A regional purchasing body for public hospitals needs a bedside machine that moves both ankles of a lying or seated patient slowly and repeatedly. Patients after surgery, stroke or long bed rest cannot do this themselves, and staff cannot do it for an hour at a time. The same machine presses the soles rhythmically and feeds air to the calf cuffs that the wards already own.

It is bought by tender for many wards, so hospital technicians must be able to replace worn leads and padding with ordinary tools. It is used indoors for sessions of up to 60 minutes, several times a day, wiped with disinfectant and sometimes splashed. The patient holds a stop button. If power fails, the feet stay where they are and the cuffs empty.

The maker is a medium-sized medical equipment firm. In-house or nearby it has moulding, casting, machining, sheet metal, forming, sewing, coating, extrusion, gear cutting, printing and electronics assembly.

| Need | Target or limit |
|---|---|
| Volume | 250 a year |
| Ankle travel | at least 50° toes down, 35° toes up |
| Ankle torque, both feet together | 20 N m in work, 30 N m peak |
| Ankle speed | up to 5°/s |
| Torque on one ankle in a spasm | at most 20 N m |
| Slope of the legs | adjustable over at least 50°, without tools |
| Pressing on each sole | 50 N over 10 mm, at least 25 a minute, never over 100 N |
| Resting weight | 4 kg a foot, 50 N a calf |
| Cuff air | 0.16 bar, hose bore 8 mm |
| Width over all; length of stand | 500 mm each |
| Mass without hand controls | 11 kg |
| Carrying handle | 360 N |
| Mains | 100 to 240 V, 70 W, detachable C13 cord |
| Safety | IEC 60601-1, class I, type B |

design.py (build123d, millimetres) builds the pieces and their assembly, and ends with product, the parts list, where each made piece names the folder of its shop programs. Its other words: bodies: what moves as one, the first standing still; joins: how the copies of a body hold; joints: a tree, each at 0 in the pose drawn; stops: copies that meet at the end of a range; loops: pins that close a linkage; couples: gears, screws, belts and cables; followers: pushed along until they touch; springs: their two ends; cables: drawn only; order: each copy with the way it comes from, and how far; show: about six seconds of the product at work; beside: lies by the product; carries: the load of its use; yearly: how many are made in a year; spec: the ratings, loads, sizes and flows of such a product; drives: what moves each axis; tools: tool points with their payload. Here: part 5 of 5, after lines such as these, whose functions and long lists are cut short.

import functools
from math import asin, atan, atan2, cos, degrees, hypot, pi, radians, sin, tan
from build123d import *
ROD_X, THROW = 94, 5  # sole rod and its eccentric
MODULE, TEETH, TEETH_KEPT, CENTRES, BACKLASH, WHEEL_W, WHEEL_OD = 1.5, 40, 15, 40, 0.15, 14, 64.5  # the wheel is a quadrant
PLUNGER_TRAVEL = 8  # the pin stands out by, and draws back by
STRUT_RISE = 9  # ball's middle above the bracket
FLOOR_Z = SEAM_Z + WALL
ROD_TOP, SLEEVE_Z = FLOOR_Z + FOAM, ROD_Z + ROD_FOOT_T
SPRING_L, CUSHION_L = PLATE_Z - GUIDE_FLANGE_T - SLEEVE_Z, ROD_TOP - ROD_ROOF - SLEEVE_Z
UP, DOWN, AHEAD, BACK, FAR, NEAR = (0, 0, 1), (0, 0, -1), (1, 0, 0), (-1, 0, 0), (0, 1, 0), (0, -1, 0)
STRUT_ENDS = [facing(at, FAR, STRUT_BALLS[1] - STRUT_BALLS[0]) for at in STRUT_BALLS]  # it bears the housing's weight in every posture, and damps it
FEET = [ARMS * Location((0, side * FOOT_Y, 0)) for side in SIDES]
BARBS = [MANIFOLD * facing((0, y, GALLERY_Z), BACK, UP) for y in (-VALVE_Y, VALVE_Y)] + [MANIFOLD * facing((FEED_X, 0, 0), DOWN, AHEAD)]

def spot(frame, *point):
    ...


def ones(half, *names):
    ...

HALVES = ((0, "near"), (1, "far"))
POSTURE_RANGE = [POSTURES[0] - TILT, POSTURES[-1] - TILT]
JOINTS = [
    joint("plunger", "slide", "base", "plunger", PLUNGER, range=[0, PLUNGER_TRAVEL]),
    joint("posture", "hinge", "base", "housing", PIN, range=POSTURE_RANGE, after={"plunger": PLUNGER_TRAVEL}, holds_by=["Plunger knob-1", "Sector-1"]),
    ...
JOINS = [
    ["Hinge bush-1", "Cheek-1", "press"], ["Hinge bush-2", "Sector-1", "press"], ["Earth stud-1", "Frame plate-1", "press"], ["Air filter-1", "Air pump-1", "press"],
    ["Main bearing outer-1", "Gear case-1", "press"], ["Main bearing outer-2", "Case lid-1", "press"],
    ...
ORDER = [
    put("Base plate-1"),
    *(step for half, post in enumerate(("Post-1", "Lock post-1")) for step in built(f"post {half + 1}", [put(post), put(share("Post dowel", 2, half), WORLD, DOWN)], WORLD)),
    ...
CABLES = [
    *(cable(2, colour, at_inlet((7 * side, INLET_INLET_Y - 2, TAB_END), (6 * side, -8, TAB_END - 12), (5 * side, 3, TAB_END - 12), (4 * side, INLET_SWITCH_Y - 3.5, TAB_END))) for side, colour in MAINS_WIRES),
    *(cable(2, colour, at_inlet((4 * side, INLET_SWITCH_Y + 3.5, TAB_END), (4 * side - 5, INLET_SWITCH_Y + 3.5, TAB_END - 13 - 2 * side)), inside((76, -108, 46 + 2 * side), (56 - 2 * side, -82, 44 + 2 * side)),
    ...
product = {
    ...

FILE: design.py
    "joins": JOINS,
    "joints": JOINTS,
    "stops": [{"joint": "posture", "at": end, "between": ["Sector-1", "Stop screw-1"]} for end in POSTURE_RANGE]
             + [{"joint": f"{side} cushion", "at": end, "between": ones(half, "Sole rod", stop)} for half, side in HALVES for end, stop in ((0, "Rod sleeve"), (-2 * THROW, "Rod foot"))],
    "loops": [{"between": ["spring rod", "base"], "at": spot(STRUT_ENDS[1], 0, 0, STRUT_RISE), "axis": list(FAR)}],
    "couples": [{"follows": "worm", "drive": "ankle", "ratio": TEETH, "between": ["Worm-1", "Worm wheel-1"]}],
    "followers": [
        *({"joint": f"{end} limit", "between": [f"Limit lever-{k}", "Limit cam-1"], "toward": -1} for k, end in ((1, "dorsal"), (2, "plantar"))),
        *({"joint": f"{side} rod", "between": ones(half, "Rod foot", "Eccentric bearing outer"), "toward": -1} for half, side in HALVES),
        *({"joint": f"{side} home", "between": ones(half, "Home lever", "Rod foot"), "toward": -1} for half, side in HALVES)],
    "springs": [{"copy": f"{name} spring-{half + 1}", "from": [f"{side} rod", spot(FEET[half], ROD_X, 0, SLEEVE_Z)], "to": [body, spot(FEET[half], ROD_X, 0, SLEEVE_Z + length)]}
                for half, side in HALVES for name, body, length in (("Rod", "feet", SPRING_L), ("Cushion", f"{side} tip", CUSHION_L))],
    "drives": [{"joint": "ankle", "by": ["Gear head-1", "Gear head shaft-1"], "rated": 20, "peak": 30, "speed": 5},  # the board sets the speed; full voltage gives 9
               *({"joint": f"{side} cam", "by": ones(half, "Rod gearbox", "Rod motor shaft"), "rated": 0.5, "peak": 1, "speed": 180} for half, side in HALVES)],
    "tools": [{"on": f"Foot tray-{half + 1}", "at": spot(FEET[half], ROD_X, 0, FLOOR_Z), "payload_kg": 4} for half in (0, 1)],  # an estimate: a foot and half a shank
    "cables": CABLES,
    "order": ORDER,
    "beside": ["Stop grip-1", "Stop button-1", "Handset-1"],
    "show": [
        {"move": {"ankle": -35, "near cam": 360, "far cam": 360}, "seconds": 1.3},
        {"move": {"ankle": 40, "near cam": 720, "far cam": 720}, "seconds": 1.8},
        {"move": {"ankle": 0}, "seconds": 0.9},
        {"move": {"plunger": PLUNGER_TRAVEL}, "seconds": 0.3},
        {"move": {"posture": -30}, "seconds": 1},
        {"move": {"plunger": 0}, "seconds": 0.3},
        {"move": {"ankle": -30}, "seconds": 0.9}],
    "carries": [{"on": ["Foot tray-1", "Foot tray-2"], "newtons": 80}, {"on": ["Upper cover-1"], "newtons": 100}],  # the feet in their shells, the calves on the crossbar
    "spec": {
        "grams": 8200, "volts": 230, "watts": 70,
        "work": [{"drive": f"{side} cam", "by": "motor", "out": f"{side} rod", "travel": 2 * THROW, "newtons": 50, "rated": 500} for half, side in HALVES],
        "loads": [{"joint": "ankle", "newton_metres": 20}, {"on": "Handle-1", "newtons": 360, "way": [0, 0, 1]}],
        "flows": [{"of": "air", "bar": 0.16, "in": spot(BARBS[2], 0, 0, 16), "out": spot(BARBS[half], 0, 0, 16), "bore": 1.5} for half in (0, 1)]},
}
